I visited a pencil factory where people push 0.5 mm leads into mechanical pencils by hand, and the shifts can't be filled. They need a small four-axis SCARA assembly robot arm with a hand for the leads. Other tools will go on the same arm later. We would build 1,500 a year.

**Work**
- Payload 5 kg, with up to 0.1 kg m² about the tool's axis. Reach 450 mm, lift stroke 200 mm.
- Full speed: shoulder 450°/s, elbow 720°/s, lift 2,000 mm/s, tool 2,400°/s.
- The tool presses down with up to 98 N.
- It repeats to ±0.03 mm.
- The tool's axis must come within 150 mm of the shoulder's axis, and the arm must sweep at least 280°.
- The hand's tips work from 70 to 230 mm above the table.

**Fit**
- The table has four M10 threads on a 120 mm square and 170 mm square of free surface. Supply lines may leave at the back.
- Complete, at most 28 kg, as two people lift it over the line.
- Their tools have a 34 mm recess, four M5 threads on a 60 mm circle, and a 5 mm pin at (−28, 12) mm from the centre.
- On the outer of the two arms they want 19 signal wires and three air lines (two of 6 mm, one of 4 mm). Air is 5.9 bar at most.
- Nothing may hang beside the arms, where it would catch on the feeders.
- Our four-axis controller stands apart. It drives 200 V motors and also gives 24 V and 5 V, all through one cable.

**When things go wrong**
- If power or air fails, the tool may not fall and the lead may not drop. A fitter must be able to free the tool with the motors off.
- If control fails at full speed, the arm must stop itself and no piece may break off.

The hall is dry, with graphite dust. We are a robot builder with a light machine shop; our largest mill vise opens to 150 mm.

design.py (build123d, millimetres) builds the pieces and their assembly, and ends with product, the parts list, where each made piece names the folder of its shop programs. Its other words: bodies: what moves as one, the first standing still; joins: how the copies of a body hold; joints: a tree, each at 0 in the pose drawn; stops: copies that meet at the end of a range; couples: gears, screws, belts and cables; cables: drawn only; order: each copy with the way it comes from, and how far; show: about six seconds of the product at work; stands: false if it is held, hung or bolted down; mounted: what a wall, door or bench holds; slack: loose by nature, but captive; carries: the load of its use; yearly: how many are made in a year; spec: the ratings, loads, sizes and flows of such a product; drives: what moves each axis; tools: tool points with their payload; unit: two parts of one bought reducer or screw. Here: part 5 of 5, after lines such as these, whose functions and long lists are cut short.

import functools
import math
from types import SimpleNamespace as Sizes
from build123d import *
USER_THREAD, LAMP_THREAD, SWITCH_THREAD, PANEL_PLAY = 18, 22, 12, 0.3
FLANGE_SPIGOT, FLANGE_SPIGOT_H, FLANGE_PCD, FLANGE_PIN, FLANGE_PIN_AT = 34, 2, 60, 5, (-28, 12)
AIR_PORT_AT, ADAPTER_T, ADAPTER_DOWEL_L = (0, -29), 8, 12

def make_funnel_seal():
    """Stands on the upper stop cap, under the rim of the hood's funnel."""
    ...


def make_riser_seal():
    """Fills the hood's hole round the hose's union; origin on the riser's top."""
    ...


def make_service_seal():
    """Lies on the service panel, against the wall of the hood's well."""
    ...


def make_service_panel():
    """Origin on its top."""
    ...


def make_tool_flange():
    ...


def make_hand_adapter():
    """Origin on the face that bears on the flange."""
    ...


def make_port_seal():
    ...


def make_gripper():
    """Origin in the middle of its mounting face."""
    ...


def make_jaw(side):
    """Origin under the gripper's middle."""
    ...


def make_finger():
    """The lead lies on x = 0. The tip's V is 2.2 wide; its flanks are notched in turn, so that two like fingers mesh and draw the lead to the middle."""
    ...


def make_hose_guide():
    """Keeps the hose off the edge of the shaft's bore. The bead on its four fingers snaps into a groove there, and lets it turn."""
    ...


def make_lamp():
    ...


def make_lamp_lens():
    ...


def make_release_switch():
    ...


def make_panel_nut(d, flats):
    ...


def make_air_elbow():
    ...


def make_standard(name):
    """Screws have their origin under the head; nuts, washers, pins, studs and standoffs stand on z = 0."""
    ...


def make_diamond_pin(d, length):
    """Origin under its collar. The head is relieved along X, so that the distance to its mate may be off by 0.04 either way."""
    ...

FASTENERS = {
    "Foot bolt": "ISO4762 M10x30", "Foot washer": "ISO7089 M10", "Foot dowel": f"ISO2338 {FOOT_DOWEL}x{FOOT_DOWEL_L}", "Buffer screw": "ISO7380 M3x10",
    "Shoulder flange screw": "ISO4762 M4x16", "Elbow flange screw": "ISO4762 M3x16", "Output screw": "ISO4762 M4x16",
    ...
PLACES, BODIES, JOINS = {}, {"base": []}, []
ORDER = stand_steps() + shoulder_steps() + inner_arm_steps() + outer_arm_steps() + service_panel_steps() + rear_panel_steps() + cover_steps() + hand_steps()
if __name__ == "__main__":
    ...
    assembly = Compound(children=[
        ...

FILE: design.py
        PLACES["Funnel seal"][0] * make_funnel_seal(),  # Funnel seal-1
        PLACES["Riser seal"][0] * make_riser_seal(),  # Riser seal-1
        PLACES["Service panel seal"][0] * make_service_seal(),  # Service panel seal-1
        PLACES["Service panel"][0] * make_service_panel(),  # Service panel-1
        PLACES["Lamp"][0] * make_lamp(),  # Lamp-1
        PLACES["Lamp lens"][0] * make_lamp_lens(),  # Lamp lens-1
        PLACES["Lamp nut"][0] * make_panel_nut(LAMP_THREAD, 27),  # Lamp nut-1
        PLACES["Release switch"][0] * make_release_switch(),  # Release switch-1
        PLACES["Release switch nut"][0] * make_panel_nut(SWITCH_THREAD, 14),  # Release switch nut-1
        *[at * make_standard(FASTENERS["Service panel nut"]) for at in PLACES["Service panel nut"]],  # Service panel nut
        *[at * make_standard(FASTENERS["Service panel screw"]) for at in PLACES["Service panel screw"]],  # Service panel screw
        PLACES["Hose guide"][0] * make_hose_guide(),  # Hose guide-1
        PLACES["Tool flange"][0] * make_tool_flange(),  # Tool flange-1
        PLACES["Flange set screw"][0] * make_standard(FASTENERS["Flange set screw"]),  # Flange set screw-1
        PLACES["Hand adapter"][0] * make_hand_adapter(),  # Hand adapter-1
        PLACES["Adapter dowel"][0] * make_diamond_pin(FLANGE_PIN, ADAPTER_DOWEL_L),  # Adapter dowel-1
        PLACES["Air way plug"][0] * make_standard(FASTENERS["Air way plug"]),  # Air way plug-1
        *[at * make_port_seal() for at in PLACES["Port seal"]],  # Port seal
        PLACES["Gripper"][0] * make_gripper(),  # Gripper-1
        PLACES["Left jaw"][0] * make_jaw(1),  # Left jaw-1
        PLACES["Right jaw"][0] * make_jaw(-1),  # Right jaw-1
        *[at * make_air_elbow() for at in PLACES["Air elbow"]],  # Air elbow
        *[at * make_standard(FASTENERS["Gripper screw"]) for at in PLACES["Gripper screw"]],  # Gripper screw
        *[at * make_finger() for at in PLACES["Finger"]],  # Finger
        *[at * make_standard(FASTENERS["Hand dowel"]) for at in PLACES["Hand dowel"]],  # Hand dowel
        *[at * make_standard(FASTENERS["Finger screw"]) for at in PLACES["Finger screw"]],  # Finger screw
        *[at * make_standard(FASTENERS["Adapter screw"]) for at in PLACES["Adapter screw"]],  # Adapter screw
    ])
